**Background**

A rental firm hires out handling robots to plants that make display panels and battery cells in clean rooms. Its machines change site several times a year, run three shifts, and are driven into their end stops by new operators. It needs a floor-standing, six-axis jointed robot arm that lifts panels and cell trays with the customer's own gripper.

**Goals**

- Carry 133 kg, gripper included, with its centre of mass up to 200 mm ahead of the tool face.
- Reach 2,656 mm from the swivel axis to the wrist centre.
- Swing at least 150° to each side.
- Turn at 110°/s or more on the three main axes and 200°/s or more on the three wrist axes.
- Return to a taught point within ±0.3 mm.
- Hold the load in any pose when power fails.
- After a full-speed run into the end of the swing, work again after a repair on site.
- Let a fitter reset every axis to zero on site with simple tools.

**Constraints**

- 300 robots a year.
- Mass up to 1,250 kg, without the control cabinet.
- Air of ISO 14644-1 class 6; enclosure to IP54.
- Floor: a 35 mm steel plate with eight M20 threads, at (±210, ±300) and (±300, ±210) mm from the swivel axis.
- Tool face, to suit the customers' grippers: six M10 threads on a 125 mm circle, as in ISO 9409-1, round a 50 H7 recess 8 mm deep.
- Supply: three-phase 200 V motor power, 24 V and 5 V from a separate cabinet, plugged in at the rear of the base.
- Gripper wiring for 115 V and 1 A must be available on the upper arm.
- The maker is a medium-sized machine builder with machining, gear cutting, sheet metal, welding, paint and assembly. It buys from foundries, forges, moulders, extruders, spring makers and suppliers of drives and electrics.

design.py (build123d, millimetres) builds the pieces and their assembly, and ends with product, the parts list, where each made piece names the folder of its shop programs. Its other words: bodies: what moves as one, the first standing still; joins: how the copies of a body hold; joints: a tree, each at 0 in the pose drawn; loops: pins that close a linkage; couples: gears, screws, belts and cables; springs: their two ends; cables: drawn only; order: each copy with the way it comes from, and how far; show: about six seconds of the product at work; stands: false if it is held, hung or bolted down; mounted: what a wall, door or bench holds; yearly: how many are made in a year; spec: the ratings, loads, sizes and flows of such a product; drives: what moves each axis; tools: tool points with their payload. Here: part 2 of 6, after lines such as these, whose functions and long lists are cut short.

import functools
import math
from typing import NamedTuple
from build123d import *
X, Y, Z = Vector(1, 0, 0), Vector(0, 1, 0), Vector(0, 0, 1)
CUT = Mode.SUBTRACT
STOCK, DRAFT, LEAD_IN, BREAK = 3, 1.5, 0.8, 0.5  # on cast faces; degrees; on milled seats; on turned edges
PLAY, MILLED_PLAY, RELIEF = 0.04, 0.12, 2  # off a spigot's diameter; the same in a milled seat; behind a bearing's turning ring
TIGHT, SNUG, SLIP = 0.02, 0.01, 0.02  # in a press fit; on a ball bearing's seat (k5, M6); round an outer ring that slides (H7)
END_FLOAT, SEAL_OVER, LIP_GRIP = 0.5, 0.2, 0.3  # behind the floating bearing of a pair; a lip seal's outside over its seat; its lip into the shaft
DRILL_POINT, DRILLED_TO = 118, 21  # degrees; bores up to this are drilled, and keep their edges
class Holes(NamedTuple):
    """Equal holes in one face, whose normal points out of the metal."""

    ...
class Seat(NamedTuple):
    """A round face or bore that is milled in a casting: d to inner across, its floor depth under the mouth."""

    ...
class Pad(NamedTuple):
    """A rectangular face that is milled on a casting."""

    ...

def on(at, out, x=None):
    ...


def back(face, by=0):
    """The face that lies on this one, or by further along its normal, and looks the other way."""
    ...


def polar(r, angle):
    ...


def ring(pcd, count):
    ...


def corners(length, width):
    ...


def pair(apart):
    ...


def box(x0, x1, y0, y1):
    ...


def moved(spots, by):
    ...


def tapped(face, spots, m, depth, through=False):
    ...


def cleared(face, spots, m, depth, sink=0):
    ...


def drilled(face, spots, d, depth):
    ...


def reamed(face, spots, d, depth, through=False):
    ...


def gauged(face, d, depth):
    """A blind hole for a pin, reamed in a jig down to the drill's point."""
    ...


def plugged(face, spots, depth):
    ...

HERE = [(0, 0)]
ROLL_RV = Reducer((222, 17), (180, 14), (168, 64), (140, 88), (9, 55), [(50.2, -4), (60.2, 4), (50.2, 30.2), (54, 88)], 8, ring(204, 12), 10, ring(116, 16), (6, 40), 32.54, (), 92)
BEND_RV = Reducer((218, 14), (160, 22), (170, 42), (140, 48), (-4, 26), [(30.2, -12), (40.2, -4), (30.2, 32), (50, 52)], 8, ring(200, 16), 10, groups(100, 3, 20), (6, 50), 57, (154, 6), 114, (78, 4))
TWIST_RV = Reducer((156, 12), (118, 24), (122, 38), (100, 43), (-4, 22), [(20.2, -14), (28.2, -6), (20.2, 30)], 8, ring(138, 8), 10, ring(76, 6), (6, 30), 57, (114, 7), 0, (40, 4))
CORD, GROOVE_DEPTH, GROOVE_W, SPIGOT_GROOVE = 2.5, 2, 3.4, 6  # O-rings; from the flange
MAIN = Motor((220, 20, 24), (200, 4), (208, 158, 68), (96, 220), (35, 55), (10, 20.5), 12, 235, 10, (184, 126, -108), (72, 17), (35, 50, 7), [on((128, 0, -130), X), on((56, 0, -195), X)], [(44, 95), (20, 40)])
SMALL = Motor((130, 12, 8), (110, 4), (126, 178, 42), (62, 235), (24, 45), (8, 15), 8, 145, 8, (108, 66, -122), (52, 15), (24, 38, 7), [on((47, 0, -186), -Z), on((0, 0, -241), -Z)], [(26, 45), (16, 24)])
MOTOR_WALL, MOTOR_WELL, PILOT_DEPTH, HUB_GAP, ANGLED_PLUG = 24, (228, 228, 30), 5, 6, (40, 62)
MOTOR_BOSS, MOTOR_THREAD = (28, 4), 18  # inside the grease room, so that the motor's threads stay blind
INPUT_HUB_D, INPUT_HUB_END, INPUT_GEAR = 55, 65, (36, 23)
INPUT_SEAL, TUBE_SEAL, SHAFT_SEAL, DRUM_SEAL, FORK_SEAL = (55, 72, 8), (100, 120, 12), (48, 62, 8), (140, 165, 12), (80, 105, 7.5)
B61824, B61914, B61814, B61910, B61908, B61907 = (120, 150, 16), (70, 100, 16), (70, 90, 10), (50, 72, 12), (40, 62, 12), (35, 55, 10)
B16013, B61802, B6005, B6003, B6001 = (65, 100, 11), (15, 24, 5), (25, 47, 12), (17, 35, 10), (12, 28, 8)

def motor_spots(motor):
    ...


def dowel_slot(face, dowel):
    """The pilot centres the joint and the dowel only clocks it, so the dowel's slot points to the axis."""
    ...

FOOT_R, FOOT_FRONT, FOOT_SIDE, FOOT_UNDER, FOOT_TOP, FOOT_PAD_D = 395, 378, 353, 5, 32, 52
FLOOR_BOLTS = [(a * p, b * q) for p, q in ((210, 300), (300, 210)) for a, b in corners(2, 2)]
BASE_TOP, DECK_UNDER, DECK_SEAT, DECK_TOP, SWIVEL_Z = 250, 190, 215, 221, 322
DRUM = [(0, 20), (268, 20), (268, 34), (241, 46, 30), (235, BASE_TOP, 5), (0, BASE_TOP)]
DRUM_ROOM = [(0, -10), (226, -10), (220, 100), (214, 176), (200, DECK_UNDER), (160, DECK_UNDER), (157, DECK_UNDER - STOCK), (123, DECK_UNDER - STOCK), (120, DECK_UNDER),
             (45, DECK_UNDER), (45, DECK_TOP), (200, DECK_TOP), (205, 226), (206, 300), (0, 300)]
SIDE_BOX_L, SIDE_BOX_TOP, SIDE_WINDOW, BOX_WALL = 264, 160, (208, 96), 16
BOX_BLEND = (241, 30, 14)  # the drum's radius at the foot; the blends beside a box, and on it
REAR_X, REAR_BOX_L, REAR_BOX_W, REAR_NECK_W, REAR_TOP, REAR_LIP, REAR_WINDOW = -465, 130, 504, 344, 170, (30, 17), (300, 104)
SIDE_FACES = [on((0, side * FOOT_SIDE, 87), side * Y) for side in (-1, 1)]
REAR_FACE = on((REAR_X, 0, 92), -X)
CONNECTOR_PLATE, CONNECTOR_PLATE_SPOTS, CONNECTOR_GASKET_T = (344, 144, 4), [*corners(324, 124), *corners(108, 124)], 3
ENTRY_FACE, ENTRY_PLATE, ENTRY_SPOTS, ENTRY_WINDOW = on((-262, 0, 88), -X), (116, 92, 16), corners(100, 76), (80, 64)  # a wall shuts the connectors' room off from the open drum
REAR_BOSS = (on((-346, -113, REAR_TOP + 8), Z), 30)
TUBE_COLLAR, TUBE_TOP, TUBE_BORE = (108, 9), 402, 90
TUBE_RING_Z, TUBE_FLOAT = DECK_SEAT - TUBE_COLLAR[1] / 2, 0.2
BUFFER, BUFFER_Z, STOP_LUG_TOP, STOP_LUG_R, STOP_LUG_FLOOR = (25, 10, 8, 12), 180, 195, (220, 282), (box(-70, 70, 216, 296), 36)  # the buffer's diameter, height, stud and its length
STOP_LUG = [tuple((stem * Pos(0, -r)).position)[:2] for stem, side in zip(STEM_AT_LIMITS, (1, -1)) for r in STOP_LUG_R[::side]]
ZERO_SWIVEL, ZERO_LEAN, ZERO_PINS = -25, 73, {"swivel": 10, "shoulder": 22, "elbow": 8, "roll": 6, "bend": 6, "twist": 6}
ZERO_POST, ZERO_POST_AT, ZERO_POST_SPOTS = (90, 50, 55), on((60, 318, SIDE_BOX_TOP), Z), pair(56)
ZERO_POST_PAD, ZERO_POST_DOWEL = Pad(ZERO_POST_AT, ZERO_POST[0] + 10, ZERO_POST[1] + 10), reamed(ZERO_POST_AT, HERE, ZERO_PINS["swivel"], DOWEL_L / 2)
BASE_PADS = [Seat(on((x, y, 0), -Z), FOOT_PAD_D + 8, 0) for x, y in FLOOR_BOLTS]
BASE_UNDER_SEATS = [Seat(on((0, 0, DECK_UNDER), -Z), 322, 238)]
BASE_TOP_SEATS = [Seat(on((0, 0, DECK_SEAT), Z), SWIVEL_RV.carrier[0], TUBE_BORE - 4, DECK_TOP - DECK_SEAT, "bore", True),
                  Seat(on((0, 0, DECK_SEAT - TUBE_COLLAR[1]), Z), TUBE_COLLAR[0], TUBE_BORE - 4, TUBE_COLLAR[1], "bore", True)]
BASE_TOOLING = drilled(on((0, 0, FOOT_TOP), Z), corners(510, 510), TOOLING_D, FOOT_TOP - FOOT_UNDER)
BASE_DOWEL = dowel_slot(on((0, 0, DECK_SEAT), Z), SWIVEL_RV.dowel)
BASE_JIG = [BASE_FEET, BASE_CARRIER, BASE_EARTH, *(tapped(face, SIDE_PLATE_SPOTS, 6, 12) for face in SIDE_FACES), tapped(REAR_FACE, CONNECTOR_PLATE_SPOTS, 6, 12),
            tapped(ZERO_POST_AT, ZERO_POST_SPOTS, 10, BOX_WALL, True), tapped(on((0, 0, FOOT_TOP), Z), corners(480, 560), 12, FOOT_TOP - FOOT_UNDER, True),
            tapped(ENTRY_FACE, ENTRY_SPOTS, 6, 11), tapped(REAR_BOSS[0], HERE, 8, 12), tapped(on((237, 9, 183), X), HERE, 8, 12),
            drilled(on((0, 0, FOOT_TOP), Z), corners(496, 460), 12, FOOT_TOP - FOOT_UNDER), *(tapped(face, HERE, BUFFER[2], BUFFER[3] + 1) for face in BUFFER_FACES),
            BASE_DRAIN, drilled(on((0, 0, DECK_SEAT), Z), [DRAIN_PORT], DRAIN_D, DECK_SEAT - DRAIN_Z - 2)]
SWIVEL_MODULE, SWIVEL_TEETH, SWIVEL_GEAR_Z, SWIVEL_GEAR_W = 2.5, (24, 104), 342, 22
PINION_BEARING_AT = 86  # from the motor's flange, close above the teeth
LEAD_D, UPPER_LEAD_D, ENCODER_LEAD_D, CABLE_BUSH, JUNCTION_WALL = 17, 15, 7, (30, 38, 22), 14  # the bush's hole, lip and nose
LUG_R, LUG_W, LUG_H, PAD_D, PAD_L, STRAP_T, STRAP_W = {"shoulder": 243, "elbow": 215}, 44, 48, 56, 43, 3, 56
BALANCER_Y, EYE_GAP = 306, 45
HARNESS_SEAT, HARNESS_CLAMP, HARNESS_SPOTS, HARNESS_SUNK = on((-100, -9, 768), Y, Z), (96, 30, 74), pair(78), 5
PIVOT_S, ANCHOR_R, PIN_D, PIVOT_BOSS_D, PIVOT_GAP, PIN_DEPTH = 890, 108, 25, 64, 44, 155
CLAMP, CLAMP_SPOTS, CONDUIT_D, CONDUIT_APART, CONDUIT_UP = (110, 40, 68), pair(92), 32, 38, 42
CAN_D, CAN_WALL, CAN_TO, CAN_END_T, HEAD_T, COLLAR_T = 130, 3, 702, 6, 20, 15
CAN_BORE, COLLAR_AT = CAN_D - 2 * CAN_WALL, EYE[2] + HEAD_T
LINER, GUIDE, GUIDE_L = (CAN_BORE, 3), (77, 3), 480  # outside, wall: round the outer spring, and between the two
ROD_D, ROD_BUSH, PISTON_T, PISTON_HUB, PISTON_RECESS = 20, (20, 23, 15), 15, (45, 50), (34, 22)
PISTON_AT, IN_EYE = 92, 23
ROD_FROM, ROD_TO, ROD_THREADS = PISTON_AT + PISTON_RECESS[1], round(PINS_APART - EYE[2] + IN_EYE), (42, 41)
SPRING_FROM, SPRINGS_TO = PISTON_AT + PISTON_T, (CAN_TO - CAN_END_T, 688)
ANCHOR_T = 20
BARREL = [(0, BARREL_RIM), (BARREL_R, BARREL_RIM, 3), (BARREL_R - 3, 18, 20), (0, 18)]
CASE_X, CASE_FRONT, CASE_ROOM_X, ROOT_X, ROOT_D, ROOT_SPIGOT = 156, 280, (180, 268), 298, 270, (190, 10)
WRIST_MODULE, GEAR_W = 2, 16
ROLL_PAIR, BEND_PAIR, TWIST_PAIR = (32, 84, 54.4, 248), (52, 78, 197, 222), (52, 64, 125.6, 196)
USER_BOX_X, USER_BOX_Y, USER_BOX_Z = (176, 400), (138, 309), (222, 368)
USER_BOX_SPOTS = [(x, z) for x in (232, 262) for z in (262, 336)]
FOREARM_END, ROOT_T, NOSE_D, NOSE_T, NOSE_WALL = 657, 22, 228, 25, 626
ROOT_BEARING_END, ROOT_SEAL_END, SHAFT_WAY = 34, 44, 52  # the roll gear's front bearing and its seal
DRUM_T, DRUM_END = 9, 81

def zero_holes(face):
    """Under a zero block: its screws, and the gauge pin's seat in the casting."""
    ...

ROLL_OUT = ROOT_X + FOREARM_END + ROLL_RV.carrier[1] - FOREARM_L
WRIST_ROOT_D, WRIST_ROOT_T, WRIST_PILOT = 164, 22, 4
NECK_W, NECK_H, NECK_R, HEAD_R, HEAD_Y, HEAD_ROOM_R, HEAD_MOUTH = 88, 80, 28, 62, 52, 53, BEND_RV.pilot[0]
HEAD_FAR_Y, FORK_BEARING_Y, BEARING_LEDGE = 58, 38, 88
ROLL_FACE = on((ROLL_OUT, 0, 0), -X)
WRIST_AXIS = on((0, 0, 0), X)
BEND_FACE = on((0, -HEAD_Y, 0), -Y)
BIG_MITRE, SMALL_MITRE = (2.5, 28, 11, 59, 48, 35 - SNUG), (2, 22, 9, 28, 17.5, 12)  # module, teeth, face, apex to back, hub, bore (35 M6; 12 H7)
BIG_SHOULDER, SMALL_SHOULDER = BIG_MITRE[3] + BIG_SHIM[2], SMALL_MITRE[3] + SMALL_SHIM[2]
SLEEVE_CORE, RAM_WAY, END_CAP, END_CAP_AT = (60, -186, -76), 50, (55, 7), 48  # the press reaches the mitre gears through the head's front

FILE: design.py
WRIST_REAR_SEATS = [Seat(ROLL_FACE.offset(WRIST_PILOT), WRIST_ROOT_D + 8, 0), Seat(ROLL_FACE, ROLL_RV.carrier[0], 40, WRIST_PILOT, "bore", True), Seat(ROLL_FACE.offset(-B61908[2]), B61908[1] + SLIP, 40, B61908[2], "bore", True)]
WRIST_BORES = [(B61907[1] + SLIP, -58), (50, -40)]  # diameter, end
WRIST_FRONT_SEAT = Seat(WRIST_AXIS.offset(END_CAP_AT), END_CAP[0], RAM_WAY - 8, HEAD_R - END_CAP_AT, "relief", True)
WRIST_OUTER_SEATS = [Seat(BEND_FACE, 2 * HEAD_R + 8, 60), Seat(BEND_FACE.offset(-18), HEAD_MOUTH, HEAD_MOUTH - 10, 18, "bore")]
FAR_FACE, FORK_BEARING_SEAT = on((0, HEAD_FAR_Y, 0), Y), on((0, FORK_BEARING_Y, 0), Y)
WRIST_INNER_SEATS = [Seat(FAR_FACE, 2 * HEAD_R + 8, 90), Seat(FAR_FACE.offset(-FORK_SEAL[2]), FORK_SEAL[1], 90, FORK_SEAL[2], "bore"),
                     Seat(FORK_BEARING_SEAT, B16013[1] - SNUG, BEARING_LEDGE - 4, HEAD_FAR_Y - FORK_SEAL[2] - FORK_BEARING_Y, "bore")]
WRIST_BOLTS = cleared(WRIST_AXIS.offset(ROLL_OUT - WRIST_PILOT + WRIST_ROOT_T), ROLL_RV.out_spots, 10, WRIST_ROOT_T - WRIST_PILOT)
WRIST_REAR_HOLES = [WRIST_BOLTS._replace(face=ROLL_FACE)]
WRIST_OUTER_HOLES = [tapped(BEND_FACE, BEND_RV.out_spots, 10, 18.5)]
WRIST_DOWELS = [dowel_slot(ROLL_FACE, ROLL_RV.dowel), dowel_slot(BEND_FACE, BEND_RV.dowel)]
WRIST_PLUG = plugged(on((0, 0, -HEAD_R), -Z), HERE, HEAD_R - HEAD_ROOM_R + 1)
WRIST_ZERO = on((ROLL_OUT + 8, -WRIST_ROOT_D / 2 - 3, 0), -Y, Z)
BEND_ZERO_X = -67.5  # through the oval cover's rim
WRIST_JIG = [WRIST_PLUG, *zero_holes(WRIST_ZERO), gauged(on((BEND_ZERO_X, NECK_W / 2, 0), Y), ZERO_PINS["bend"], 7)]

FORK_GAP, ROUND_Y, OVAL_GAP, OVAL_R, OVAL_FLOOR, OVAL_TOP, OVAL_ROOM_R = 56, -86, 61, 74, 77, 108, 61
TRANSFER_TEETH, TRANSFER_Y = 54, (90, 102)
TRANSFER_X = WRIST_MODULE * TRANSFER_TEETH
TWIST_X, FORK_H, FORK_W = 164, 156, 148
FORK_BRIDGE = [(TWIST_X + STOCK, FORK_H / 2), (141, FORK_H / 2), (74, 11), (74, -11), (141, -FORK_H / 2), (TWIST_X + STOCK, -FORK_H / 2)]
BEND_SEAT = on((0, ROUND_Y - BEND_RV.flange[1], 0), Y)
TWIST_SEAT = on((TWIST_X, 0, 0), X)
ROUND_FACE, OVAL_FACE = on((0, ROUND_Y, 0), -Y), on((0, OVAL_TOP, 0), Y)


class Cartridge(NamedTuple):
    """It holds a cross shaft's two bearings in the oval cheek."""

    face: Plane
    d: float
    flange: float
    spots: list
    bore_depth: float


CARTRIDGES = {"Fork cartridge": Cartridge(on((0, OVAL_FLOOR, 0), Y), FORK_SEAL[0], 106, ring(94, 8), OVAL_FLOOR - OVAL_GAP + 1), "Cartridge": Cartridge(on((TRANSFER_X, OVAL_FLOOR, 0), Y), 54, 84, ring(68, 4), 43)}
CARTRIDGE_NOSE, CARTRIDGE_FLANGE_T = FORK_BEARING_Y, 6
CARTRIDGE_TOP = OVAL_FLOOR + CARTRIDGE_FLANGE_T
OVAL_SPOTS = [*((TRANSFER_X + x, z) for x, z in (polar(67.5, a) for a in (-90, -54, -18, 18, 54, 90))), *(polar(67.5, a) for a in (90, 126, 162, 198, 234, 270)), (TRANSFER_X / 2, 67.5), (TRANSFER_X / 2, -67.5)]
OVAL_COVER_T = 4
FORK_ROUND_SEATS = [Seat(ROUND_FACE, BEND_RV.flange[0] + 8, 156), Seat(ROUND_FACE.offset(ROUND_Y + FORK_GAP - 0.5), BEND_RV.nose[0], BEND_RV.nose[0] - 10, -ROUND_Y - FORK_GAP + 0.5, "bore")]
FORK_OVAL_PADS = [Pad(OVAL_FACE.shift_origin((TRANSFER_X / 2, OVAL_TOP, 0)), TRANSFER_X + 2 * OVAL_R + 6, 2 * OVAL_R + 6)]
FORK_OVAL_SEATS = [*(Seat(size.face, size.flange + 4, size.d - 14) for size in CARTRIDGES.values()), *(Seat(size.face.offset(-size.bore_depth), size.d, size.d - 14, size.bore_depth, "bore") for size in CARTRIDGES.values())]
TWIST_CLEAR, OVAL_LEDGE = TWIST_RV.flange[0] + 2, 86
OVAL_WELL_R, FORK_WELL_R = 48, 57  # round the two cartridges' flanges; the narrow end leaves a wall behind the twist reducer's seat
FORK_FRONT_SEATS = [Seat(TWIST_SEAT, TWIST_CLEAR, 100), Seat(TWIST_SEAT.offset(-TWIST_RV.spigot[1] - 1), TWIST_RV.spigot[0], 50, TWIST_RV.spigot[1] + 1, "bore")]
FORK_ROUND_HOLES = [tapped(ROUND_FACE, BEND_RV.case_spots, 8, 19)]
FORK_TOOLING = drilled(ROUND_FACE, [polar(100, a) for a in (90, 135, 180, 225, 270)], 6.6, -ROUND_Y - FORK_GAP)
FORK_OVAL_HOLES = [tapped(OVAL_FACE, OVAL_SPOTS, 5, 13), *(tapped(size.face, size.spots, 5, 11.5) for size in CARTRIDGES.values())]
FORK_FRONT_HOLES = [tapped(TWIST_SEAT, TWIST_RV.case_spots, 8, 16)]
FORK_PLUGS = [plugged(on((TRANSFER_X / 2, OVAL_TOP - 10, -OVAL_R), -Z), pair(TRANSFER_X / 2), OVAL_R - OVAL_ROOM_R), plugged(on((124, -FORK_W / 2, 0), -Y), HERE, 49)]
FORK_JIG = [*FORK_PLUGS, reamed(OVAL_FACE, [(BEND_ZERO_X, 0)], ZERO_PINS["bend"], OVAL_TOP - OVAL_GAP, True), gauged(on((152, 0, FORK_H / 2), Z), ZERO_PINS["twist"], 8)]
BEND_COVER_T, BEND_COVER_H, BEND_MOUTH, BEND_LID, BEND_LID_SPOTS = 10, 40, 146, (174, 4), ring(160, 12)
FLANGE_D, FLANGE_T, FLANGE_RECESS = 142, 18, (50, 8)
FLANGE_FACE = Plane.XY.offset(FLANGE_T)
FLANGE_BOLTS = cleared(FLANGE_FACE, TWIST_RV.out_spots, 10, FLANGE_T, 11)
FLANGE_HOLES = [FLANGE_BOLTS, tapped(FLANGE_FACE, ring(125, 6), 10, FLANGE_T, True), tapped(FLANGE_FACE, [polar(46, 60 * k) for k in range(6)], 10, FLANGE_T, True), reamed(FLANGE_FACE, pair(125), 10, 12)]
FLANGE_DOWEL = dowel_slot(back(Plane.XY), TWIST_RV.dowel)

# ---------------------------------------------------------------- shafts and gears

# Play off each gear's teeth, off each shaft's spline, and in each socket, which so slides with 0.035 a flank. It comes to 2 minutes of arc at the flange for twist, and to about 1 for bend and roll.
BACKLASH, MITRE_PLAY, SPLINE_MODULE, SPLINE_PLAY, SOCKET_PLAY = 0.08, 0.03, 1, 0.02, 0.05
ROLL_SHAFT, BEND_SHAFT, TWIST_SHAFT = (40, 5, 298, 969), (28, 5, 270, 1067), (15, 0, 198, 1092)  # diameter, wall, from and to ahead of the elbow
SHAFT_FLOAT, SPLINE_OVER, RUN_OUT, GROOVE_BALL, BROACH_ROOM = 0.8, 2, 12, 4, 5
SOCKETS = {ROLL_SHAFT: 26, BEND_SHAFT: 24, TWIST_SHAFT: 22}  # length of the spline sockets
SOCKET_MOUTH, SHAFT_RING, SHAFT_RING_AT = ROLL_SHAFT[0] + 0.4, 36, 45  # an O-ring behind each of the roll shaft's splines: its bore, and how far from the end
STEADY, STEADY_AT, STEADY_WAY = (TWIST_SHAFT[0] + PLAY, 19, 20), 140, 19.5  # two bushes in the bend shaft put the twist shaft's whirl at 5,900 rpm; it runs at 2,900


class Turned(NamedTuple):
    """A turned piece along z from start: steps of (diameter, end), outside and inside; grooves outside and recesses inside of (diameter, from, to)."""

    start: float
    outside: list
    inside: list = []
    grooves: list = []
    nose: float = 0  # rounds the far end
    recesses: list = []


def tip(module, teeth):
    return module * (teeth + 2)


def spline_bore(shaft):
    return shaft[0] - 3.5 * SPLINE_MODULE


def broach_room(shaft, start):
    """The recess at the foot of a blind socket, where the broach runs out and its chips break."""
    return [(shaft[0] + 1, start, start + BROACH_ROOM)]


def shaft_length(shaft):
    return shaft[3] - shaft[2] - 2 * SHAFT_FLOAT


def spline_length(shaft):
    return SOCKETS[shaft] + SPLINE_OVER + GROOVE_BALL / 2


def shaft_grooves(shaft):
    """The hob's relief behind each spline, and the O-rings' grooves: diameter, from, to."""
    start, length = SOCKETS[shaft] + SPLINE_OVER, shaft_length(shaft)
    near = [(shaft[0] - 4.6 * SPLINE_MODULE, start, start + RUN_OUT)] + [(SOCKET_MOUTH - 2 * GROOVE_DEPTH, SHAFT_RING_AT - GROOVE_BALL / 2, SHAFT_RING_AT + GROOVE_BALL / 2)] * (shaft == ROLL_SHAFT)
    return near + [(d, length - z1, length - z0) for d, z0, z1 in near[::-1]]


def wrist_pinion(stage):
    rear = stage[3] - 1 - CASE_X
    return Turned(HUB_GAP, [(40, rear), (tip(WRIST_MODULE, stage[0]), rear + GEAR_W + 2)], [(SMALL.shaft[0], SMALL.shaft[1]), (9, 57)] + [(15, rear + GEAR_W + 2)] * (rear + GEAR_W + 2 > 57))


CABLE_TUBE = Turned(DECK_SEAT - TUBE_COLLAR[1], [(TUBE_COLLAR[0] - MILLED_PLAY, DECK_SEAT - TUBE_FLOAT), (TUBE_SEAL[0], TUBE_TOP)], [(TUBE_BORE, TUBE_TOP)],
                    [(TUBE_COLLAR[0] - 2 * GROOVE_DEPTH, TUBE_RING_Z - GROOVE_W / 2, TUBE_RING_Z + GROOVE_W / 2)])
SUN_PILOT, SUN_SPOTS, SWIVEL_GEAR_WEB = 128, ring(150, 8), 10
SWIVEL_GEAR = Turned(0, [(tip(SWIVEL_MODULE, SWIVEL_TEETH[1]), SWIVEL_GEAR_W)], [(SUN_PILOT, SWIVEL_GEAR_WEB), (172, SWIVEL_GEAR_W)])
SWIVEL_GEAR_BOLTS = cleared(Plane.XY.offset(SWIVEL_GEAR_WEB), SUN_SPOTS, 8, SWIVEL_GEAR_WEB)
SWIVEL_PINION = Turned(HUB_GAP, [(60, PINION_BEARING_AT - 8), (78, PINION_BEARING_AT), (B61914[0] + SNUG, PINION_BEARING_AT + B61914[2]), (tip(SWIVEL_MODULE, SWIVEL_TEETH[0]), 152)],
                       [(MAIN.shaft[0], MAIN.shaft[1]), (11, 78), (18, 152)], [(52, 106, 126)])
# The roll gear runs on two bearings in the forearm, the bend gear on two in the roll gear, the twist gear on one in the housing and one in the bend gear.
ROLL_GEAR = Turned(242, [(74, 248), (tip(WRIST_MODULE, ROLL_PAIR[1]), 264), (75, ROOT_X - B61814[2]), (B61814[0] + SNUG, ROOT_X), (66, 304), (56, ROOT_X + ROOT_BEARING_END - B61910[2]), (B61910[0] + SNUG, ROOT_X + ROOT_BEARING_END),
                         (SHAFT_SEAL[0], 347), (SHAFT_SEAL[0] - 2, 350)], [(B61908[1] + SLIP, 254), (57, 282), (B61907[1] + SLIP, 296), (31, ROLL_SHAFT[2]), (spline_bore(ROLL_SHAFT), 324), (SOCKET_MOUTH, 350)],
                   recesses=broach_room(ROLL_SHAFT, ROLL_SHAFT[2]))
BEND_GEAR = Turned(214, [(58, 222), (tip(WRIST_MODULE, BEND_PAIR[1]), 238), (46, 242), (B61908[0] + SNUG, 254), (39, 284), (B61907[0] + SNUG, 294)], [(B6005[1] + SLIP, 226), (39, 228), (18, BEND_SHAFT[2]), (spline_bore(BEND_SHAFT), 294)],
                   recesses=broach_room(BEND_SHAFT, BEND_SHAFT[2]))
TWIST_GEAR = Turned(180, [(B6005[0] + SNUG, 192), (31, 196), (tip(WRIST_MODULE, TWIST_PAIR[1]), 212), (31, 214), (B6005[0] + SNUG, 226)], [(10, TWIST_SHAFT[2]), (spline_bore(TWIST_SHAFT), 220), (16, 226)],
                    recesses=broach_room(TWIST_SHAFT, TWIST_SHAFT[2]))
BEND_SLEEVE = Turned(ROLL_OUT, [(B61908[0] + SNUG, ROLL_OUT + B61908[2]), (45, -185), (40, -BIG_SHOULDER - B61907[2]), (B61907[0] + SNUG, -SMALL_SHOULDER)],
                     [(B61802[1] + SLIP, -143), (18, -SMALL_SHOULDER - B6001[2] - RELIEF), (21, -SMALL_SHOULDER - B6001[2]), (B6001[1] - SNUG, -SMALL_SHOULDER)])
# Each twist mitre gear is pressed on an involute spline and a pilot, and an end screw clamps it to its shim.
# The twist's peak, 21.5 N m here, presses the flanks with 42 MPa and twists the neck behind the spline with 125 MPa; the rated torque gives 17 and 50.
STUB_MODULE, STUB_TEETH, STUB_D, STUB, MITRE_FRONT, MITRE_SCREW_L = 0.5, 22, 11.8, (12.5, 19.5), 12, 12  # the spline and the gear's front hub, from the apex
STUB_RELIEF, STUB_STEPS = (9.6, STUB[1], 26), [(STUB_D, 23), (SMALL_MITRE[5] + TIGHT, SMALL_SHOULDER)]
STUB_THREAD, SPINDLE_THREAD = (tapped(face, HERE, 5, 10.5) for face in (back(Plane.XY, STUB[0]), Plane.XY.offset(-STUB[0])))
TWIST_SPINDLE = Turned(-180, [(21.5, -152), (17.5, -150), (B61802[0] + SNUG, -145), (14.6, -SMALL_SHOULDER - B6001[2]), (B6001[0] + SNUG, -STUB_STEPS[0][1]), (STUB_D, -STUB[0])],
                       [(spline_bore(TWIST_SHAFT), -155), (0, -STUB[0])], [(STUB_RELIEF[0], -STUB_RELIEF[2], -STUB_RELIEF[1])])
BEND_SHAFT_ENDS = [back(Plane.XY), Plane.XY.offset(shaft_length(BEND_SHAFT))]
STEADY_SEATS = [holes for end in BEND_SHAFT_ENDS for holes in (Holes(end, HERE, STEADY_WAY, STEADY_AT - STEADY[2] - 2), gauged(end, STEADY[1], STEADY_AT))]
CARTRIDGE_RING_Y = 68


def cartridge(size, *nose):
    return Turned(CARTRIDGE_NOSE, [*nose, (size.d - PLAY, OVAL_FLOOR), (size.flange, CARTRIDGE_TOP)], [(B6003[1] - SNUG, CARTRIDGE_NOSE + B6003[2]), (30, CARTRIDGE_TOP - B6003[2]), (B6003[1] - SNUG, CARTRIDGE_TOP)],
                  [(size.d - 2 * GROOVE_DEPTH, CARTRIDGE_RING_Y - GROOVE_W / 2, CARTRIDGE_RING_Y + GROOVE_W / 2)])


# The fork bearing floats on its cartridge's nose (g6), as the bend reducer locates the fork.
FORK_CARTRIDGE, CARTRIDGE = cartridge(CARTRIDGES["Fork cartridge"], (B16013[0] - SLIP, FORK_BEARING_Y + B16013[2] + END_FLOAT), (FORK_SEAL[0] - 2, FORK_BEARING_Y + B16013[2] + 2)), cartridge(CARTRIDGES["Cartridge"])
CARTRIDGE_BOLTS = {name: cleared(Plane.XY.offset(CARTRIDGE_TOP), size.spots, 5, CARTRIDGE_FLANGE_T) for name, size in CARTRIDGES.items()}
CLIP = (16.2, 1, 1.1, 2.3, 3.8)  # DIN 471 17 x 1: groove, ring, slot, back, lugs
CROSS_SHAFT = Turned(STUB[0], [*STUB_STEPS, (21, CARTRIDGE_NOSE), (B6003[0] + SNUG, CARTRIDGE_TOP), (B6003[0] - TIGHT, TRANSFER_Y[1] + 3)], [], [STUB_RELIEF, (CLIP[0], TRANSFER_Y[1], TRANSFER_Y[1] + CLIP[2])])
SHIM, THRUST_WASHER = (17, 22, 1.5), (15.1, 21.5, 2.9)
TRANSFER_GEAR = Turned(CARTRIDGE_TOP + SHIM[2], [(30, TRANSFER_Y[0]), (tip(WRIST_MODULE, TRANSFER_TEETH), TRANSFER_Y[1])], [(B6003[0], TRANSFER_Y[1])])
TOOL_FLANGE = Turned(0, [(FLANGE_D, FLANGE_T)], [(TWIST_RV.pilot[0], TWIST_RV.pilot[1] + 0.5), (0, FLANGE_T - FLANGE_RECESS[1]), (FLANGE_RECESS[0], FLANGE_T)])
ROLL_DRUM = Turned(ROLL_RV.flange[1], [(NOSE_D, ROLL_RV.flange[1] + DRUM_T), (188, 56), (180, DRUM_END)], [(ROLL_RV.nose[0], 66), (DRUM_SEAL[1], 78), (148, DRUM_END)])
DRUM_BOLTS = cleared(Plane.XY.offset(ROLL_RV.flange[1] + DRUM_T), ROLL_RV.case_spots, 8, DRUM_T)
BEND_COVER = Turned(0, [(BEND_RV.flange[0], BEND_COVER_T), (180, BEND_COVER_H)], [(BEND_RV.spigot[0], 24), (BEND_MOUTH, BEND_COVER_H)], nose=3)
BEND_LID_THREADS = tapped(Plane.XY.offset(BEND_COVER_H), BEND_LID_SPOTS, 4, 8.5)
BEND_COVER_BOLTS = cleared(Plane.XY.offset(BEND_COVER_T), BEND_RV.case_spots, 8, BEND_COVER_T)
BEND_COVER_JACKS = tapped(BEND_COVER_BOLTS.face, [polar(100, angle) for angle in (0, -45, 180)], 8, BEND_COVER_T, True)
BEND_PLUGS = [plugged(on(way * BEND_COVER.outside[1][0] / 2 + Z * 28, way), HERE, 18) for way in (-X, -Y)]
CAN_FOOT = Turned(SPRINGS_TO[1], [(GUIDE[0] - 2 * GUIDE[1] + 2 * PLAY, SPRINGS_TO[0]), (CAN_BORE - 0.3, CAN_TO), (CAN_D, CAN_TO + CAN_END_T)], [(21, CAN_TO + CAN_END_T - ROD_BUSH[2]), (ROD_BUSH[1], CAN_TO + CAN_END_T)])
PISTON = Turned(PISTON_AT, [(LINER[0] - 2 * LINER[1] - 0.6, SPRING_FROM), (PISTON_HUB[0], PISTON_AT + PISTON_HUB[1])], [(PISTON_RECESS[0], ROD_FROM), (0, PISTON_AT + PISTON_HUB[1])])
PISTON_THREAD = tapped(Plane.XY.offset(PISTON_AT + PISTON_HUB[1]), HERE, ROD_D, PISTON_HUB[1] - PISTON_RECESS[1], True)
LINER_SPAN, GUIDE_SPAN = (COLLAR_AT + END_FLOAT, SPRINGS_TO[0]), (SPRINGS_TO[0] - GUIDE_L, SPRINGS_TO[0])
PIN_FLOAT = 0.2  # at each end, under its keeper
ANCHOR_PIN, PIVOT_PIN = (Turned(PIN_FLOAT, [(PIN_D - PLAY, room - PIN_FLOAT)]) for room in (EYE_GAP + 2 * ANCHOR_T, PIN_DEPTH))
PULLER_THREAD = tapped(back(Plane.XY, PIN_FLOAT), HERE, 10, 15)
# the reducers' input members: about the swivel's seat, a main motor's flange, the forearm's nose and the mitre gears' apexes
SUN_SLEEVE = Turned(-64, [(B61824[0] + SNUG, -48), (SUN_PILOT - PLAY, -20), (170, -8), (120, 32)], [(106, 32)])
SUN_HOLES = tapped(back(Plane.XY, -20), SUN_SPOTS, 8, 12, True)
INPUT_PINION = Turned(HUB_GAP, [(INPUT_HUB_D, INPUT_HUB_END), (INPUT_GEAR[0], INPUT_HUB_END + INPUT_GEAR[1])], [(MAIN.shaft[0], MAIN.shaft[1]), (11, INPUT_HUB_END + INPUT_GEAR[1])])
ROLL_INPUT = Turned(-42, [(SHAFT_SEAL[0] - 2, -39), (SHAFT_SEAL[0], -24), (50, -3.9), (60, 3.9), (50, 30)], [(SOCKET_MOUTH, -12), (spline_bore(ROLL_SHAFT), 14), (31, 30)], recesses=broach_room(ROLL_SHAFT, 14 - BROACH_ROOM))
BEND_INPUT = Turned(28, [(B61907[0] + SNUG, BIG_SHOULDER), (42, 67), (30, 104.1), (40, 111.9), (30, 114)])
TWIST_INPUT = Turned(STUB[0], [*STUB_STEPS, (20, 42.1), (28, 49.9), (20, 84)], [], [STUB_RELIEF])
# DIN 6885 keys, smaller in the hollow sleeve: width, length, shaft, middle along z, depth in the shaft
SLEEVE_KEY, TRANSFER_KEY = (6, 18, 35, -49, 3.5), (5, 16, 17, TRANSFER_Y[0] + 3, 3)
BEND_INPUT_KEY = (*SLEEVE_KEY[:3], -SLEEVE_KEY[3], SLEEVE_KEY[4])
KEYWAY_ROOM, CHIP_ROOM = 0.3, 6

# ---------------------------------------------------------------- electrics

CONNECTOR, CONNECTOR_WINDOW, CONNECTOR_SPOTS, CONNECTOR_AT = (116, 44, 28, 20), (86, 36), corners(103, 32), [(-66, -30), (66, -30)]  # size 16B bulkhead housing
BOARD, BOARD_SPOTS, BOARD_AT, STANDOFF_L = (110, 44, 1.6), corners(100, 34), (-60, 24), 10
BATTERY, BATTERY_FOOT, BATTERY_SPOTS, BATTERY_AT = (96, 40, 22), 4, pair(84), (66, 24)
EARTH_TAG, EARTH_BARREL, EARTH_WIRE_D = (6.4, 11, 2, 20.5), (6.8, 4.8, 9), 6  # for 10 mm2: hole, palm, thickness, hole to end; outside, bore, length
USER_SOCKET, USER_SOCKET_SPOTS, USER_SOCKET_SCREWS = (35, 3, 28, 16), [(2.5, 27), (50.5, 15)], corners(27, 27)  # size 18: flange, its thickness, shell, height
GROMMET, FLOOR_GROMMETS, REAR_GROMMETS = (42, 50, 2.5), [(310, 200), (310, 256)], [(238, 274), (238, 330)]  # hole, lip and its thickness; x and y; y and z
TWIN_APART, GROMMET_LEADS = 18, [("roll", "bend"), ("twist", "elbow")]  # two leads in each rear grommet
UPPER_LEADS = {"roll": UPPER_LEAD_D, "bend": UPPER_LEAD_D, "twist": UPPER_LEAD_D, "elbow": LEAD_D}
BRACKET, BRACKET_T, BRACKET_SPOTS, ELBOW_CLAMP_AT = box(340, 386, 240, 425), 4, [(358, 252), (358, 296)], (363, 370)
BOARD_HOLE, BOARD_PLUGS, GASKET_SQUEEZE = 3.2, (40, -38), 0.2  # of its thickness
CONNECTOR_PLATE_HOLES = [tapped(Plane.XY.offset(CONNECTOR_PLATE[2]), spots, 4, CONNECTOR_PLATE[2], True) for spots in (*(moved(CONNECTOR_SPOTS, at) for at in CONNECTOR_AT), moved(BATTERY_SPOTS, BATTERY_AT))]
# The harness, as (aside, along) of each conduit and lead: in the entry plate (y, z), in the tube (y, x) and in the bridge's clamp (y, z)
HARNESS = {CONDUIT_D: {"entry": (18, 76), "tube": (16.5, 4), "clamp": (17, 780)}, LEAD_D: {"entry": (10, 106), "tube": (9, -20), "clamp": (9, 750)}}
HARNESS_Y = HARNESS_SEAT.origin.Y + HARNESS_CLAMP[2] / 2

# The box on the elbow is one casting. Its cover carries nothing, so the terminals are reached with every lead in place.
(BOX_REAR, BOX_FRONT), (BOX_IN, BOX_OUT), (BOX_FLOOR, BOX_TOP) = USER_BOX_X, USER_BOX_Y, USER_BOX_Z
USER_WALL, USER_RIM, USER_PLATE = 8, 14, (BOX_OUT - BOX_IN, 142, 3)
USER_WINDOW, USER_PLATE_SPOTS = [side - 2 * USER_RIM for side in USER_PLATE[:2]], [(u * (USER_PLATE[0] - USER_RIM) / 2, v * (USER_PLATE[1] - USER_RIM) / 2) for u in (-1, 0, 1) for v in (-1, 1)]

USER_FACES = [on((BOX_FRONT, sum(USER_BOX_Y) / 2, sum(USER_BOX_Z) / 2), X), on((268, BOX_OUT, sum(USER_BOX_Z) / 2), Y)]  # under the socket plate, and under the cover
USER_PADS = [Pad(USER_FACES[0], 192, 160), Pad(USER_FACES[1].shift_origin((sum(USER_BOX_X) / 2, BOX_OUT, sum(USER_BOX_Z) / 2)), 244, 160)]
USER_THREADS = [tapped(face, USER_PLATE_SPOTS, 6, 9) for face in USER_FACES]
BOX_BOLTS = cleared(on((0, BOX_IN + USER_WALL, 0), Y), [(x, -z) for x, z in USER_BOX_SPOTS], 6, USER_WALL)
BOX_BOSS_D, BOX_BOSS_Y = 20, BOX_IN + 2 * USER_WALL
BOX_EARTH = tapped(on((332, BOX_BOSS_Y, 295), Y), HERE, 6, 11)
# Two terminal blocks face the cover. Each pole has two spring clamps, one over the other; the signal block has two such decks.
TERMINALS, TERMINAL_FOOT, TERMINAL_SPOTS = (114, 44, 28), (134, 16, 4), pair(124)
POWER_FACE, SIGNAL_FACE = (on((USER_FACES[1].origin.X, BOX_BOSS_Y, z), Y) for z in (324, 266))
POWER_POLES, SIGNAL_POLES = ([5] * 12 + [10] * 5, (-12, 12)), ([5] * 22, (-16, -6, 6, 16))  # pitches; rows of clamps
TERMINAL_THREADS = [tapped(face, TERMINAL_SPOTS, 4, 9) for face in (POWER_FACE, SIGNAL_FACE)]
# The lower arm's stop lug and pads sweep round the barrel, out to 255 mm from the elbow's axis and from y = 43 outward.
# One clamp holds the four motor leads above that track; a second leads the elbow's and the bend's down beside it, behind the barrel's outer face.
LEAD_CLAMP, LEAD_CLAMP_SPOTS, LEAD_PLATE_T = (76, 28), pair(58), 5
UPPER_CLAMP_AT, LOWER_CLAMP_AT = on((0, 176, BOX_TOP), -Z, Y), on((-168, BARREL[-1][1] - LEAD_PLATE_T, 225), -Y)
UPPER_CLAMP = (55, {"twist": (-11, 16), "elbow": (11, 16), "roll": (-11, 38), "bend": (11, 38)})  # its height; each lead, aside and from its foot
LOWER_CLAMP = (30, {"elbow": (-11, 15), "bend": (11, 15)})
LEAD_BRACKET, LEAD_BRACKET_SPOTS = [(264, 160), (264, 192), (14, 214), (-14, 214), (-14, 138), (14, 138)], [(200, 176), (250, 176)]
LEAD_BRACKET_THREADS = tapped(Plane.XY.offset(BOX_TOP), LEAD_BRACKET_SPOTS, 6, 11.5)
LEAD_STAY = [(-122, 20), (-146, 20), (-206, 208), (-206, 242), (-130, 242), (-122, 80)]
UPPER_CLAMP_THREADS, LOWER_CLAMP_THREADS = (tapped(Plane.XY.offset(LEAD_PLATE_T), spots, 5, LEAD_PLATE_T, True) for spots in (
    [(UPPER_CLAMP_AT.origin.X, UPPER_CLAMP_AT.origin.Y + u) for u, v in LEAD_CLAMP_SPOTS], moved(LEAD_CLAMP_SPOTS, (LOWER_CLAMP_AT.origin.X, LOWER_CLAMP_AT.origin.Z))))
BRACKET_THREADS, BRACKET_BOSS = tapped(on((0, 0, BOX_FLOOR), -Z), [(x, -y) for x, y in BRACKET_SPOTS], 6, 14), (box(348, 368, 242, BOX_OUT - 2), 19)
FLOOR_WAYS = drilled(on((0, 0, BOX_FLOOR), -Z), [(x, -y) for x, y in FLOOR_GROMMETS], GROMMET[0], USER_WALL)
REAR_WAYS = drilled(on((BOX_REAR, 0, 0), -X), [(y, -z) for y, z in REAR_GROMMETS], GROMMET[0], USER_WALL)
USER_JIG = [BOX_BOLTS, BOX_EARTH, BRACKET_THREADS, LEAD_BRACKET_THREADS, *TERMINAL_THREADS]
SOCKET_THREADS = tapped(Plane.XY.offset(USER_PLATE[2]), [spot for at in USER_SOCKET_SPOTS for spot in moved(USER_SOCKET_SCREWS, at)], 3, USER_PLATE[2], True)


# ---------------------------------------------------------------- bent sheet


class Fold(NamedTuple):
    """A bent sheet: the corners of its middle line in a plane, and its length along the plane's normal."""

    at: Plane
    line: list
    length: float


SHEET_T, BEND_R = STRAP_T, 3
MID = SHEET_T / 2
STRAP_FOLD = Fold(on((0, STRAP_W / 2, 0), -Y), [(side * (LUG_W / 2 + MID), z) for side in (-1, 1) for z in (PAD_D / 2, -LUG_H / 2 - MID)[::-side]], STRAP_W)
STRAP_HOLES = [cleared(on((side * (LUG_W / 2 + SHEET_T), 0, 0), side * X), HERE, 10, SHEET_T) for side in (-1, 1)]


# ================================================================ features, each made in the part that is being built


def turn(points, at=Plane.XY, mode=Mode.ADD):
    """Revolves (radius, z) about the plane's normal. A third size rounds that corner."""
    with BuildSketch(Plane(at.origin, x_dir=at.x_dir, z_dir=-at.y_dir)) as half:
        Polygon(*anticlockwise([point[:2] for point in points]), align=None)
        for r, z, *blend in points:
            if blend:
                fillet(half.vertices().sort_by_distance((r, z, 0))[0], *blend)
    revolve(half.sketch, Axis(at.origin, at.z_dir), mode=mode)


def anticlockwise(points):
    points = [p for p, q in zip(points, [*points[1:], points[0]]) if math.dist(p, q) > 1e-6]
    return points if sum(p[0] * q[1] - p[1] * q[0] for p, q in zip(points, [*points[1:], points[0]])) > 0 else points[::-1]


def outline(points, at=Plane.XY, r=0):
    with BuildSketch(at) as sketch:
        Polygon(*anticlockwise(points), align=None)
        if r:
            fillet(sketch.vertices(), r)
    return sketch.sketch


def prism(sketch, height, taper=0, edge=0):
    """The sketch extruded, with draft and with its far edges rounded."""
    with BuildPart() as part:
        extrude(sketch, height, taper=taper)
        if edge:
            way = sketch.faces()[0].normal_at() * height
            fillet(part.faces().sort_by(Axis((0, 0, 0), way))[-1].edges(), edge)
    return part.part


def slab(points, at, height, r=0, taper=0, edge=0, mode=Mode.ADD):
    add(prism(outline(points, at, r), height, taper, edge), mode=mode)


def across(points, y0, y1, r=0, edge=0, mode=Mode.ADD, at=(0, 0)):
    """An outline in x and z, from y1 to y0."""
    slab(points, on((at[0], y1, at[1]), -Y), y1 - y0, r, 0, edge, mode)


def disc(d, at, z0, z1, mode=Mode.ADD, inner=0):
    turn([(inner / 2, z0), (d / 2, z0), (d / 2, z1), (inner / 2, z1)], at, mode)


def oval(length, width, at, z0, z1, mode=Mode.ADD):
    with BuildSketch(at.offset(z0)) as sketch:
        SlotOverall(length, width)
    extrude(sketch.sketch, z1 - z0, mode=mode)


def cove(corner, way, r, length):
    """Blends an inside corner at the plane's origin, which opens toward way."""
    with BuildSketch(corner) as sketch:
        Polygon(*anticlockwise(box(-2 * way[0], r * way[0], -2 * way[1], r * way[1])), align=None)
        with Locations((r * way[0], r * way[1])):
            Circle(r, mode=CUT)
    extrude(sketch.sketch, length, corner.z_dir)


def spun(points):
    with BuildPart() as tool:
        turn(points)
    return tool.part


def drill(*sets):
    tools = []
    for holes in sets:
        r, core, (sink_d, sink) = holes.d / 2, holes.drill / 2, holes.sink
        mouth = [(0, 4), (sink_d / 2, 4), (sink_d / 2, -sink), (r, -sink)] if sink else [(0, 4), (r, 4)]
        floor = [(r, -holes.depth - 1), (0, -holes.depth - 1)] if holes.through else [(r, -holes.depth), (core, -holes.depth), (core, -holes.drill_depth), (0, -holes.drill_depth - holes.point)]
        hole = spun(mouth + floor)
        tools += [place * hole for place in holes.places]
    add(tools, mode=CUT)


def mill(*seats):
    tools = []
    for seat in seats:
        if isinstance(seat, Pad):
            tools.append(prism(outline(corners(seat.length, seat.width), seat.floor, seat.corner), seat.depth + 1))
            continue
        r, inner, top = seat.d / 2, seat.inner / 2, seat.depth + (STOCK + 1) * (not seat.fit)
        lip = [(r, top - LEAD_IN), (r + LEAD_IN, top)] if seat.fit == "bore" else [(r, top)]
        end = [(inner - LEAD_IN, top), (inner, top - LEAD_IN)] if seat.fit == "spigot" else [(inner, top)]
        tools.append(seat.floor.location * spun([(inner, 0), (r, 0), *lip, *end]))
    add(tools, mode=CUT)


def mill_slots(*slots):
    for slot in slots:
        oval(slot.length, slot.width, slot.face, -slot.depth, 1, CUT)


def stepped(start, steps, inside=False, chamfer=BREAK):
    """(radius, z) along steps of (diameter, end), with the standing corners broken."""
    way, points, z0 = (1 if inside else -1), [], start
    for k, (d, z1) in enumerate(steps):
        r = d / 2
        before, after = (steps[j][0] / 2 if 0 <= j < len(steps) else r + way * 9 for j in (k - 1, k + 1))
        broken = d > DRILLED_TO * inside
        points += [(r + way * chamfer, z0), (r, z0 + chamfer)] if broken and (before - r) * way > chamfer else [(r, z0)]
        points += [(r, z1 - chamfer), (r + way * chamfer, z1)] if broken and (after - r) * way > chamfer else [(r, z1)]
        z0 = z1
    return points


def turned(piece):
    end = piece.outside[-1][1]
    side = stepped(piece.start, piece.outside)
    turn([(0, piece.start), *(side[:-2] + [(piece.outside[-1][0] / 2, end, piece.nose)] if piece.nose else side), (0, end)])
    starts = [piece.start, *(z for d, z in piece.inside)]
    bore = stepped(piece.start, piece.inside, True)
    if piece.inside and all(d for d, z in piece.inside):
        turn([(0, piece.start), *bore, (0, end)], mode=CUT)
    elif piece.inside:
        web = [d for d, z in piece.inside].index(0)
        for side in ([p for p in bore if p[0] and p[1] <= starts[web]], [p for p in bore if p[0] and p[1] >= starts[web + 1]]):
            if side:
                turn([(0, side[0][1]), *side, (0, side[-1][1])], mode=CUT)
    for d, z0, z1 in piece.grooves:
        disc(d + 60, Plane.XY, z0, z1, CUT, d)
    for d, z0, z1 in piece.recesses:
        disc(d, Plane.XY, z0, z1, CUT)


def gap_half_angle(module, teeth, r, backlash):
    """Half the angle of an involute gap (20 degrees) at radius r."""
    pitch_r, angle = module * teeth / 2, math.radians(20)
    roll = math.acos(min(1, pitch_r * math.cos(angle) / r))
    return (math.pi * module / 4 + backlash / 2) / pitch_r - math.tan(angle) + angle + math.tan(roll) - roll


def gap_flank(module, teeth, backlash):
    """One flank of a hobbed gap as (radius, angle): the root that the hob's corner leaves, then the involute."""
    pitch_r, angle, corner = module * teeth / 2, math.radians(20), 0.25 * module
    deep = 1.25 * module - corner
    aside = math.pi * module / 4 + backlash / 2 - deep * math.tan(angle) - corner / math.cos(angle)
    root = []
    for slope in map(math.radians, (0, 25, 45, 58, 66)):
        along = deep * math.tan(slope)
        x, y = pitch_r - deep - corner * math.cos(slope), along + corner * math.sin(slope)
        root.append((math.hypot(x, y), math.atan2(y, x) - (along - aside) / pitch_r))
    low, high = root[-1][0] + 0.2 * module, pitch_r + 1.15 * module
    radii = [low + (high - low) * k / 4 for k in range(5)]
    return root + [(r, gap_half_angle(module, teeth, r, backlash)) for r in radii]


def cut_teeth(module, teeth, z0, z1, backlash=BACKLASH):
    flank = [(r * math.cos(a), r * math.sin(a)) for r, a in gap_flank(module, teeth, backlash)]
    other = [(x, -y) for x, y in flank]
    with BuildPart(mode=Mode.PRIVATE) as gap:
        with BuildSketch(Plane.XY.offset(z0)):
            with BuildLine():
                for side in (flank, other):
                    ThreePointArc(side[0], side[2], side[4])
                    ThreePointArc(side[4], side[7], side[9])
                ThreePointArc(flank[-1], (math.hypot(*flank[-1]), 0), other[-1])
                Line(other[0], flank[0])
            make_face()
        extrude(amount=z1 - z0)
    add([Rot(0, 0, k * 360 / teeth) * gap.part for k in range(teeth)], mode=CUT)


def spline_teeth(shaft):
    return round(shaft[0] / SPLINE_MODULE) - 2


def socket_flanks(module, teeth, play):
    """The flanks of a socket for an involute spline, in turn round it: nine points on each."""
    pitch_r, step = module * teeth / 2, 2 * math.pi / teeth
    radii = [pitch_r + module * f for f in (-0.8, -0.55, -0.35, -0.2, 0, 0.25, 0.55, 0.85, 1.15)]
    side = [(r, gap_half_angle(module, teeth, r, -play)) for r in radii]
    flanks = (side, [(r, step - a) for r, a in side[::-1]])
    return [[(round(r * math.cos(a + k * step), 4), round(r * math.sin(a + k * step), 4)) for r, a in flank] for k in range(teeth) for flank in flanks]


def shaft_socket(shaft):
    return socket_flanks(SPLINE_MODULE, spline_teeth(shaft), SOCKET_PLAY)


def socket(flanks, z0, length):
    with BuildSketch(Plane.XY.offset(z0)) as section:
        with BuildLine():
            edges = []
            for flank, following in zip(flanks, [*flanks[1:], flanks[0]]):
                edges += [ThreePointArc(*flank[:5:2], mode=Mode.PRIVATE), ThreePointArc(*flank[4::2], mode=Mode.PRIVATE), Line(flank[-1], following[0], mode=Mode.PRIVATE)]
            add(edges)
        make_face()
    extrude(section.sketch, length, Z, mode=CUT)


def keyway(width, top, z0, z1):
    slab(box(0, top, -width / 2, width / 2), Plane.XY.offset(z0), z1 - z0, mode=CUT)


def key_floor(key):
    return on((key[2] / 2 - key[4], 0, key[3]), X, Z)


def key_top(key):
    return key[2] / 2 - key[4] + key[0]


def motor_well(face, rim):
    """The cast well of a main motor and the hole for its input gear."""
    slab(corners(MOTOR_WELL[0] + 6, MOTOR_WELL[1] + 6), face.offset(-STOCK), -rim, MOTOR_WELL[2] + 3, mode=CUT)
    disc(INPUT_HUB_D + 7, face, -2 * STOCK, MOTOR_WALL + 5, CUT)


def reducer_room(seat, motor, rv, located, rim):
    floor, spigot, flange = (motor.origin - seat.origin).dot(seat.z_dir) + MOTOR_WALL, rv.spigot[0] / 2, rv.flange[0] / 2 + 2 - STOCK
    turn([(0, floor), (spigot - 2, floor), (spigot + 2, floor + 4), (spigot + 2, -located + 2), (spigot - STOCK, -located + 4), (spigot - STOCK, STOCK), (flange, STOCK), (flange, rim + 9), (0, rim + 9)], seat, CUT)
    for place in motor_spots(MAIN):
        disc(MOTOR_BOSS[0], motor.shift_origin(motor.from_local_coords(place)), MOTOR_WALL - 1, MOTOR_WALL + MOTOR_BOSS[1])


# ================================================================ castings


def side_boxes(under):
    """Both boxes, with the blends that run into the drum at their sides and on top."""
    r, side_blend, top_blend = BOX_BLEND
    with BuildPart() as boxes:
        with BuildSketch(under) as plan:
            Rectangle(SIDE_BOX_L + 8, 2 * FOOT_SIDE + 40)
            Circle(r)
            fillet(plan.vertices().filter_by_position(Axis.Y, -FOOT_SIDE, FOOT_SIDE), side_blend)
        extrude(plan.sketch, SIDE_BOX_TOP + side_blend - FOOT_UNDER, taper=DRAFT)
        turn([(r - 4.5, SIDE_BOX_TOP, top_blend), (FOOT_R + 25, SIDE_BOX_TOP), (FOOT_R + 25, DECK_TOP), (r - 5.5, DECK_TOP)], mode=CUT)
        fillet([edge for edge in boxes.edges(Select.NEW) if abs(edge.center().X) > SIDE_BOX_L / 3 and edge.center().Z < SIDE_BOX_TOP + 10], 3)
    return boxes.part


@functools.cache
def base_casting():
    with BuildPart() as base:
        with BuildSketch(Plane.XY.offset(FOOT_UNDER)) as foot:
            Circle(FOOT_R)
            Rectangle(2 * FOOT_FRONT, 2 * FOOT_SIDE + 8, mode=Mode.INTERSECT)
        extrude(foot.sketch, FOOT_TOP - FOOT_UNDER)
        fillet(base.edges().filter_by(Axis.Z), 30)
        fillet(base.edges().group_by(Axis.Z)[-1], 4)
        for x, y in FLOOR_BOLTS:
            turn([(0, -STOCK), (FOOT_PAD_D / 2 - 1, -STOCK), (FOOT_PAD_D / 2, FOOT_UNDER + 1), (0, FOOT_UNDER + 1)], on((x, y, 0), Z))
        under = Plane.XY.offset(FOOT_UNDER)
        turn(DRUM)
        add(side_boxes(under))
        slab(box(REAR_X - 8, REAR_X + REAR_BOX_L, -REAR_BOX_W / 2, REAR_BOX_W / 2), under, REAR_TOP - FOOT_UNDER, 20, DRAFT, 6)
        slab(box(REAR_X + 60, -150, -REAR_NECK_W / 2, REAR_NECK_W / 2), under, REAR_TOP - FOOT_UNDER - 8, 12, DRAFT, 6)
        for face in SIDE_FACES:
            slab(corners(400, 300), face, 40, mode=CUT)
        slab(corners(CONNECTOR_PLATE[0] + 16, 300), REAR_FACE, 20, mode=CUT)
        for side in (-1, 1):
            slab(box(REAR_X - REAR_LIP[0], -290, side * 190, side * (REAR_BOX_W / 2 + 8)), under, REAR_LIP[1] - FOOT_UNDER, 14, DRAFT)
        disc(REAR_BOSS[1], REAR_BOSS[0], -20, 0)
        slab(corners(*ZERO_POST[:2]), ZERO_POST_AT.offset(-1), STOCK + 1, 6)
        turn(DRUM_ROOM, mode=CUT)
        slab(corners(SIDE_BOX_L - 2 * BOX_WALL - 16, 2 * (FOOT_SIDE - BOX_WALL - 4)), Plane.XY.offset(-10), SIDE_BOX_TOP - BOX_WALL + 10, 10, mode=CUT)
        slab(box(REAR_X + 20, REAR_X + REAR_BOX_L - BOX_WALL, -REAR_BOX_W / 2 + 18, REAR_BOX_W / 2 - 18), Plane.XY.offset(20), REAR_TOP - BOX_WALL - 20, 10, mode=CUT)
        slab(box(REAR_X + 60, -120, -REAR_NECK_W / 2 + 18, REAR_NECK_W / 2 - 18), Plane.XY.offset(20), REAR_TOP - BOX_WALL - 28, 10, mode=CUT)
        for face, window in ((SIDE_FACES[0], SIDE_WINDOW), (SIDE_FACES[1], SIDE_WINDOW), (REAR_FACE, REAR_WINDOW)):
            slab(corners(*window), face.offset(-30), 40, 10, mode=CUT)
        slab(corners(REAR_NECK_W - 24, REAR_TOP - 34), ENTRY_FACE.shift_origin(ENTRY_FACE.origin - Z * 5), -BOX_WALL)
        slab(corners(*ENTRY_WINDOW), ENTRY_FACE.offset(1), -BOX_WALL - 2, 12, mode=CUT)
        slab(STOP_LUG_FLOOR[0], Plane.XY.offset(SIDE_BOX_TOP - 1), 1 - STOP_LUG_FLOOR[1], 10)
        slab(STOP_LUG, Plane.XY.offset(SIDE_BOX_TOP - 1), STOP_LUG_TOP - SIDE_BOX_TOP + 1, 4, edge=2)
    return base.part


def make_base():
    with BuildPart() as base:
        add(base_casting())
        mill(*BASE_PADS, *BASE_UNDER_SEATS, *BASE_TOP_SEATS, ZERO_POST_PAD)
        mill_slots(BASE_DOWEL)
        drill(BASE_TOOLING, ZERO_POST_DOWEL, *BASE_JIG)
    return base.part
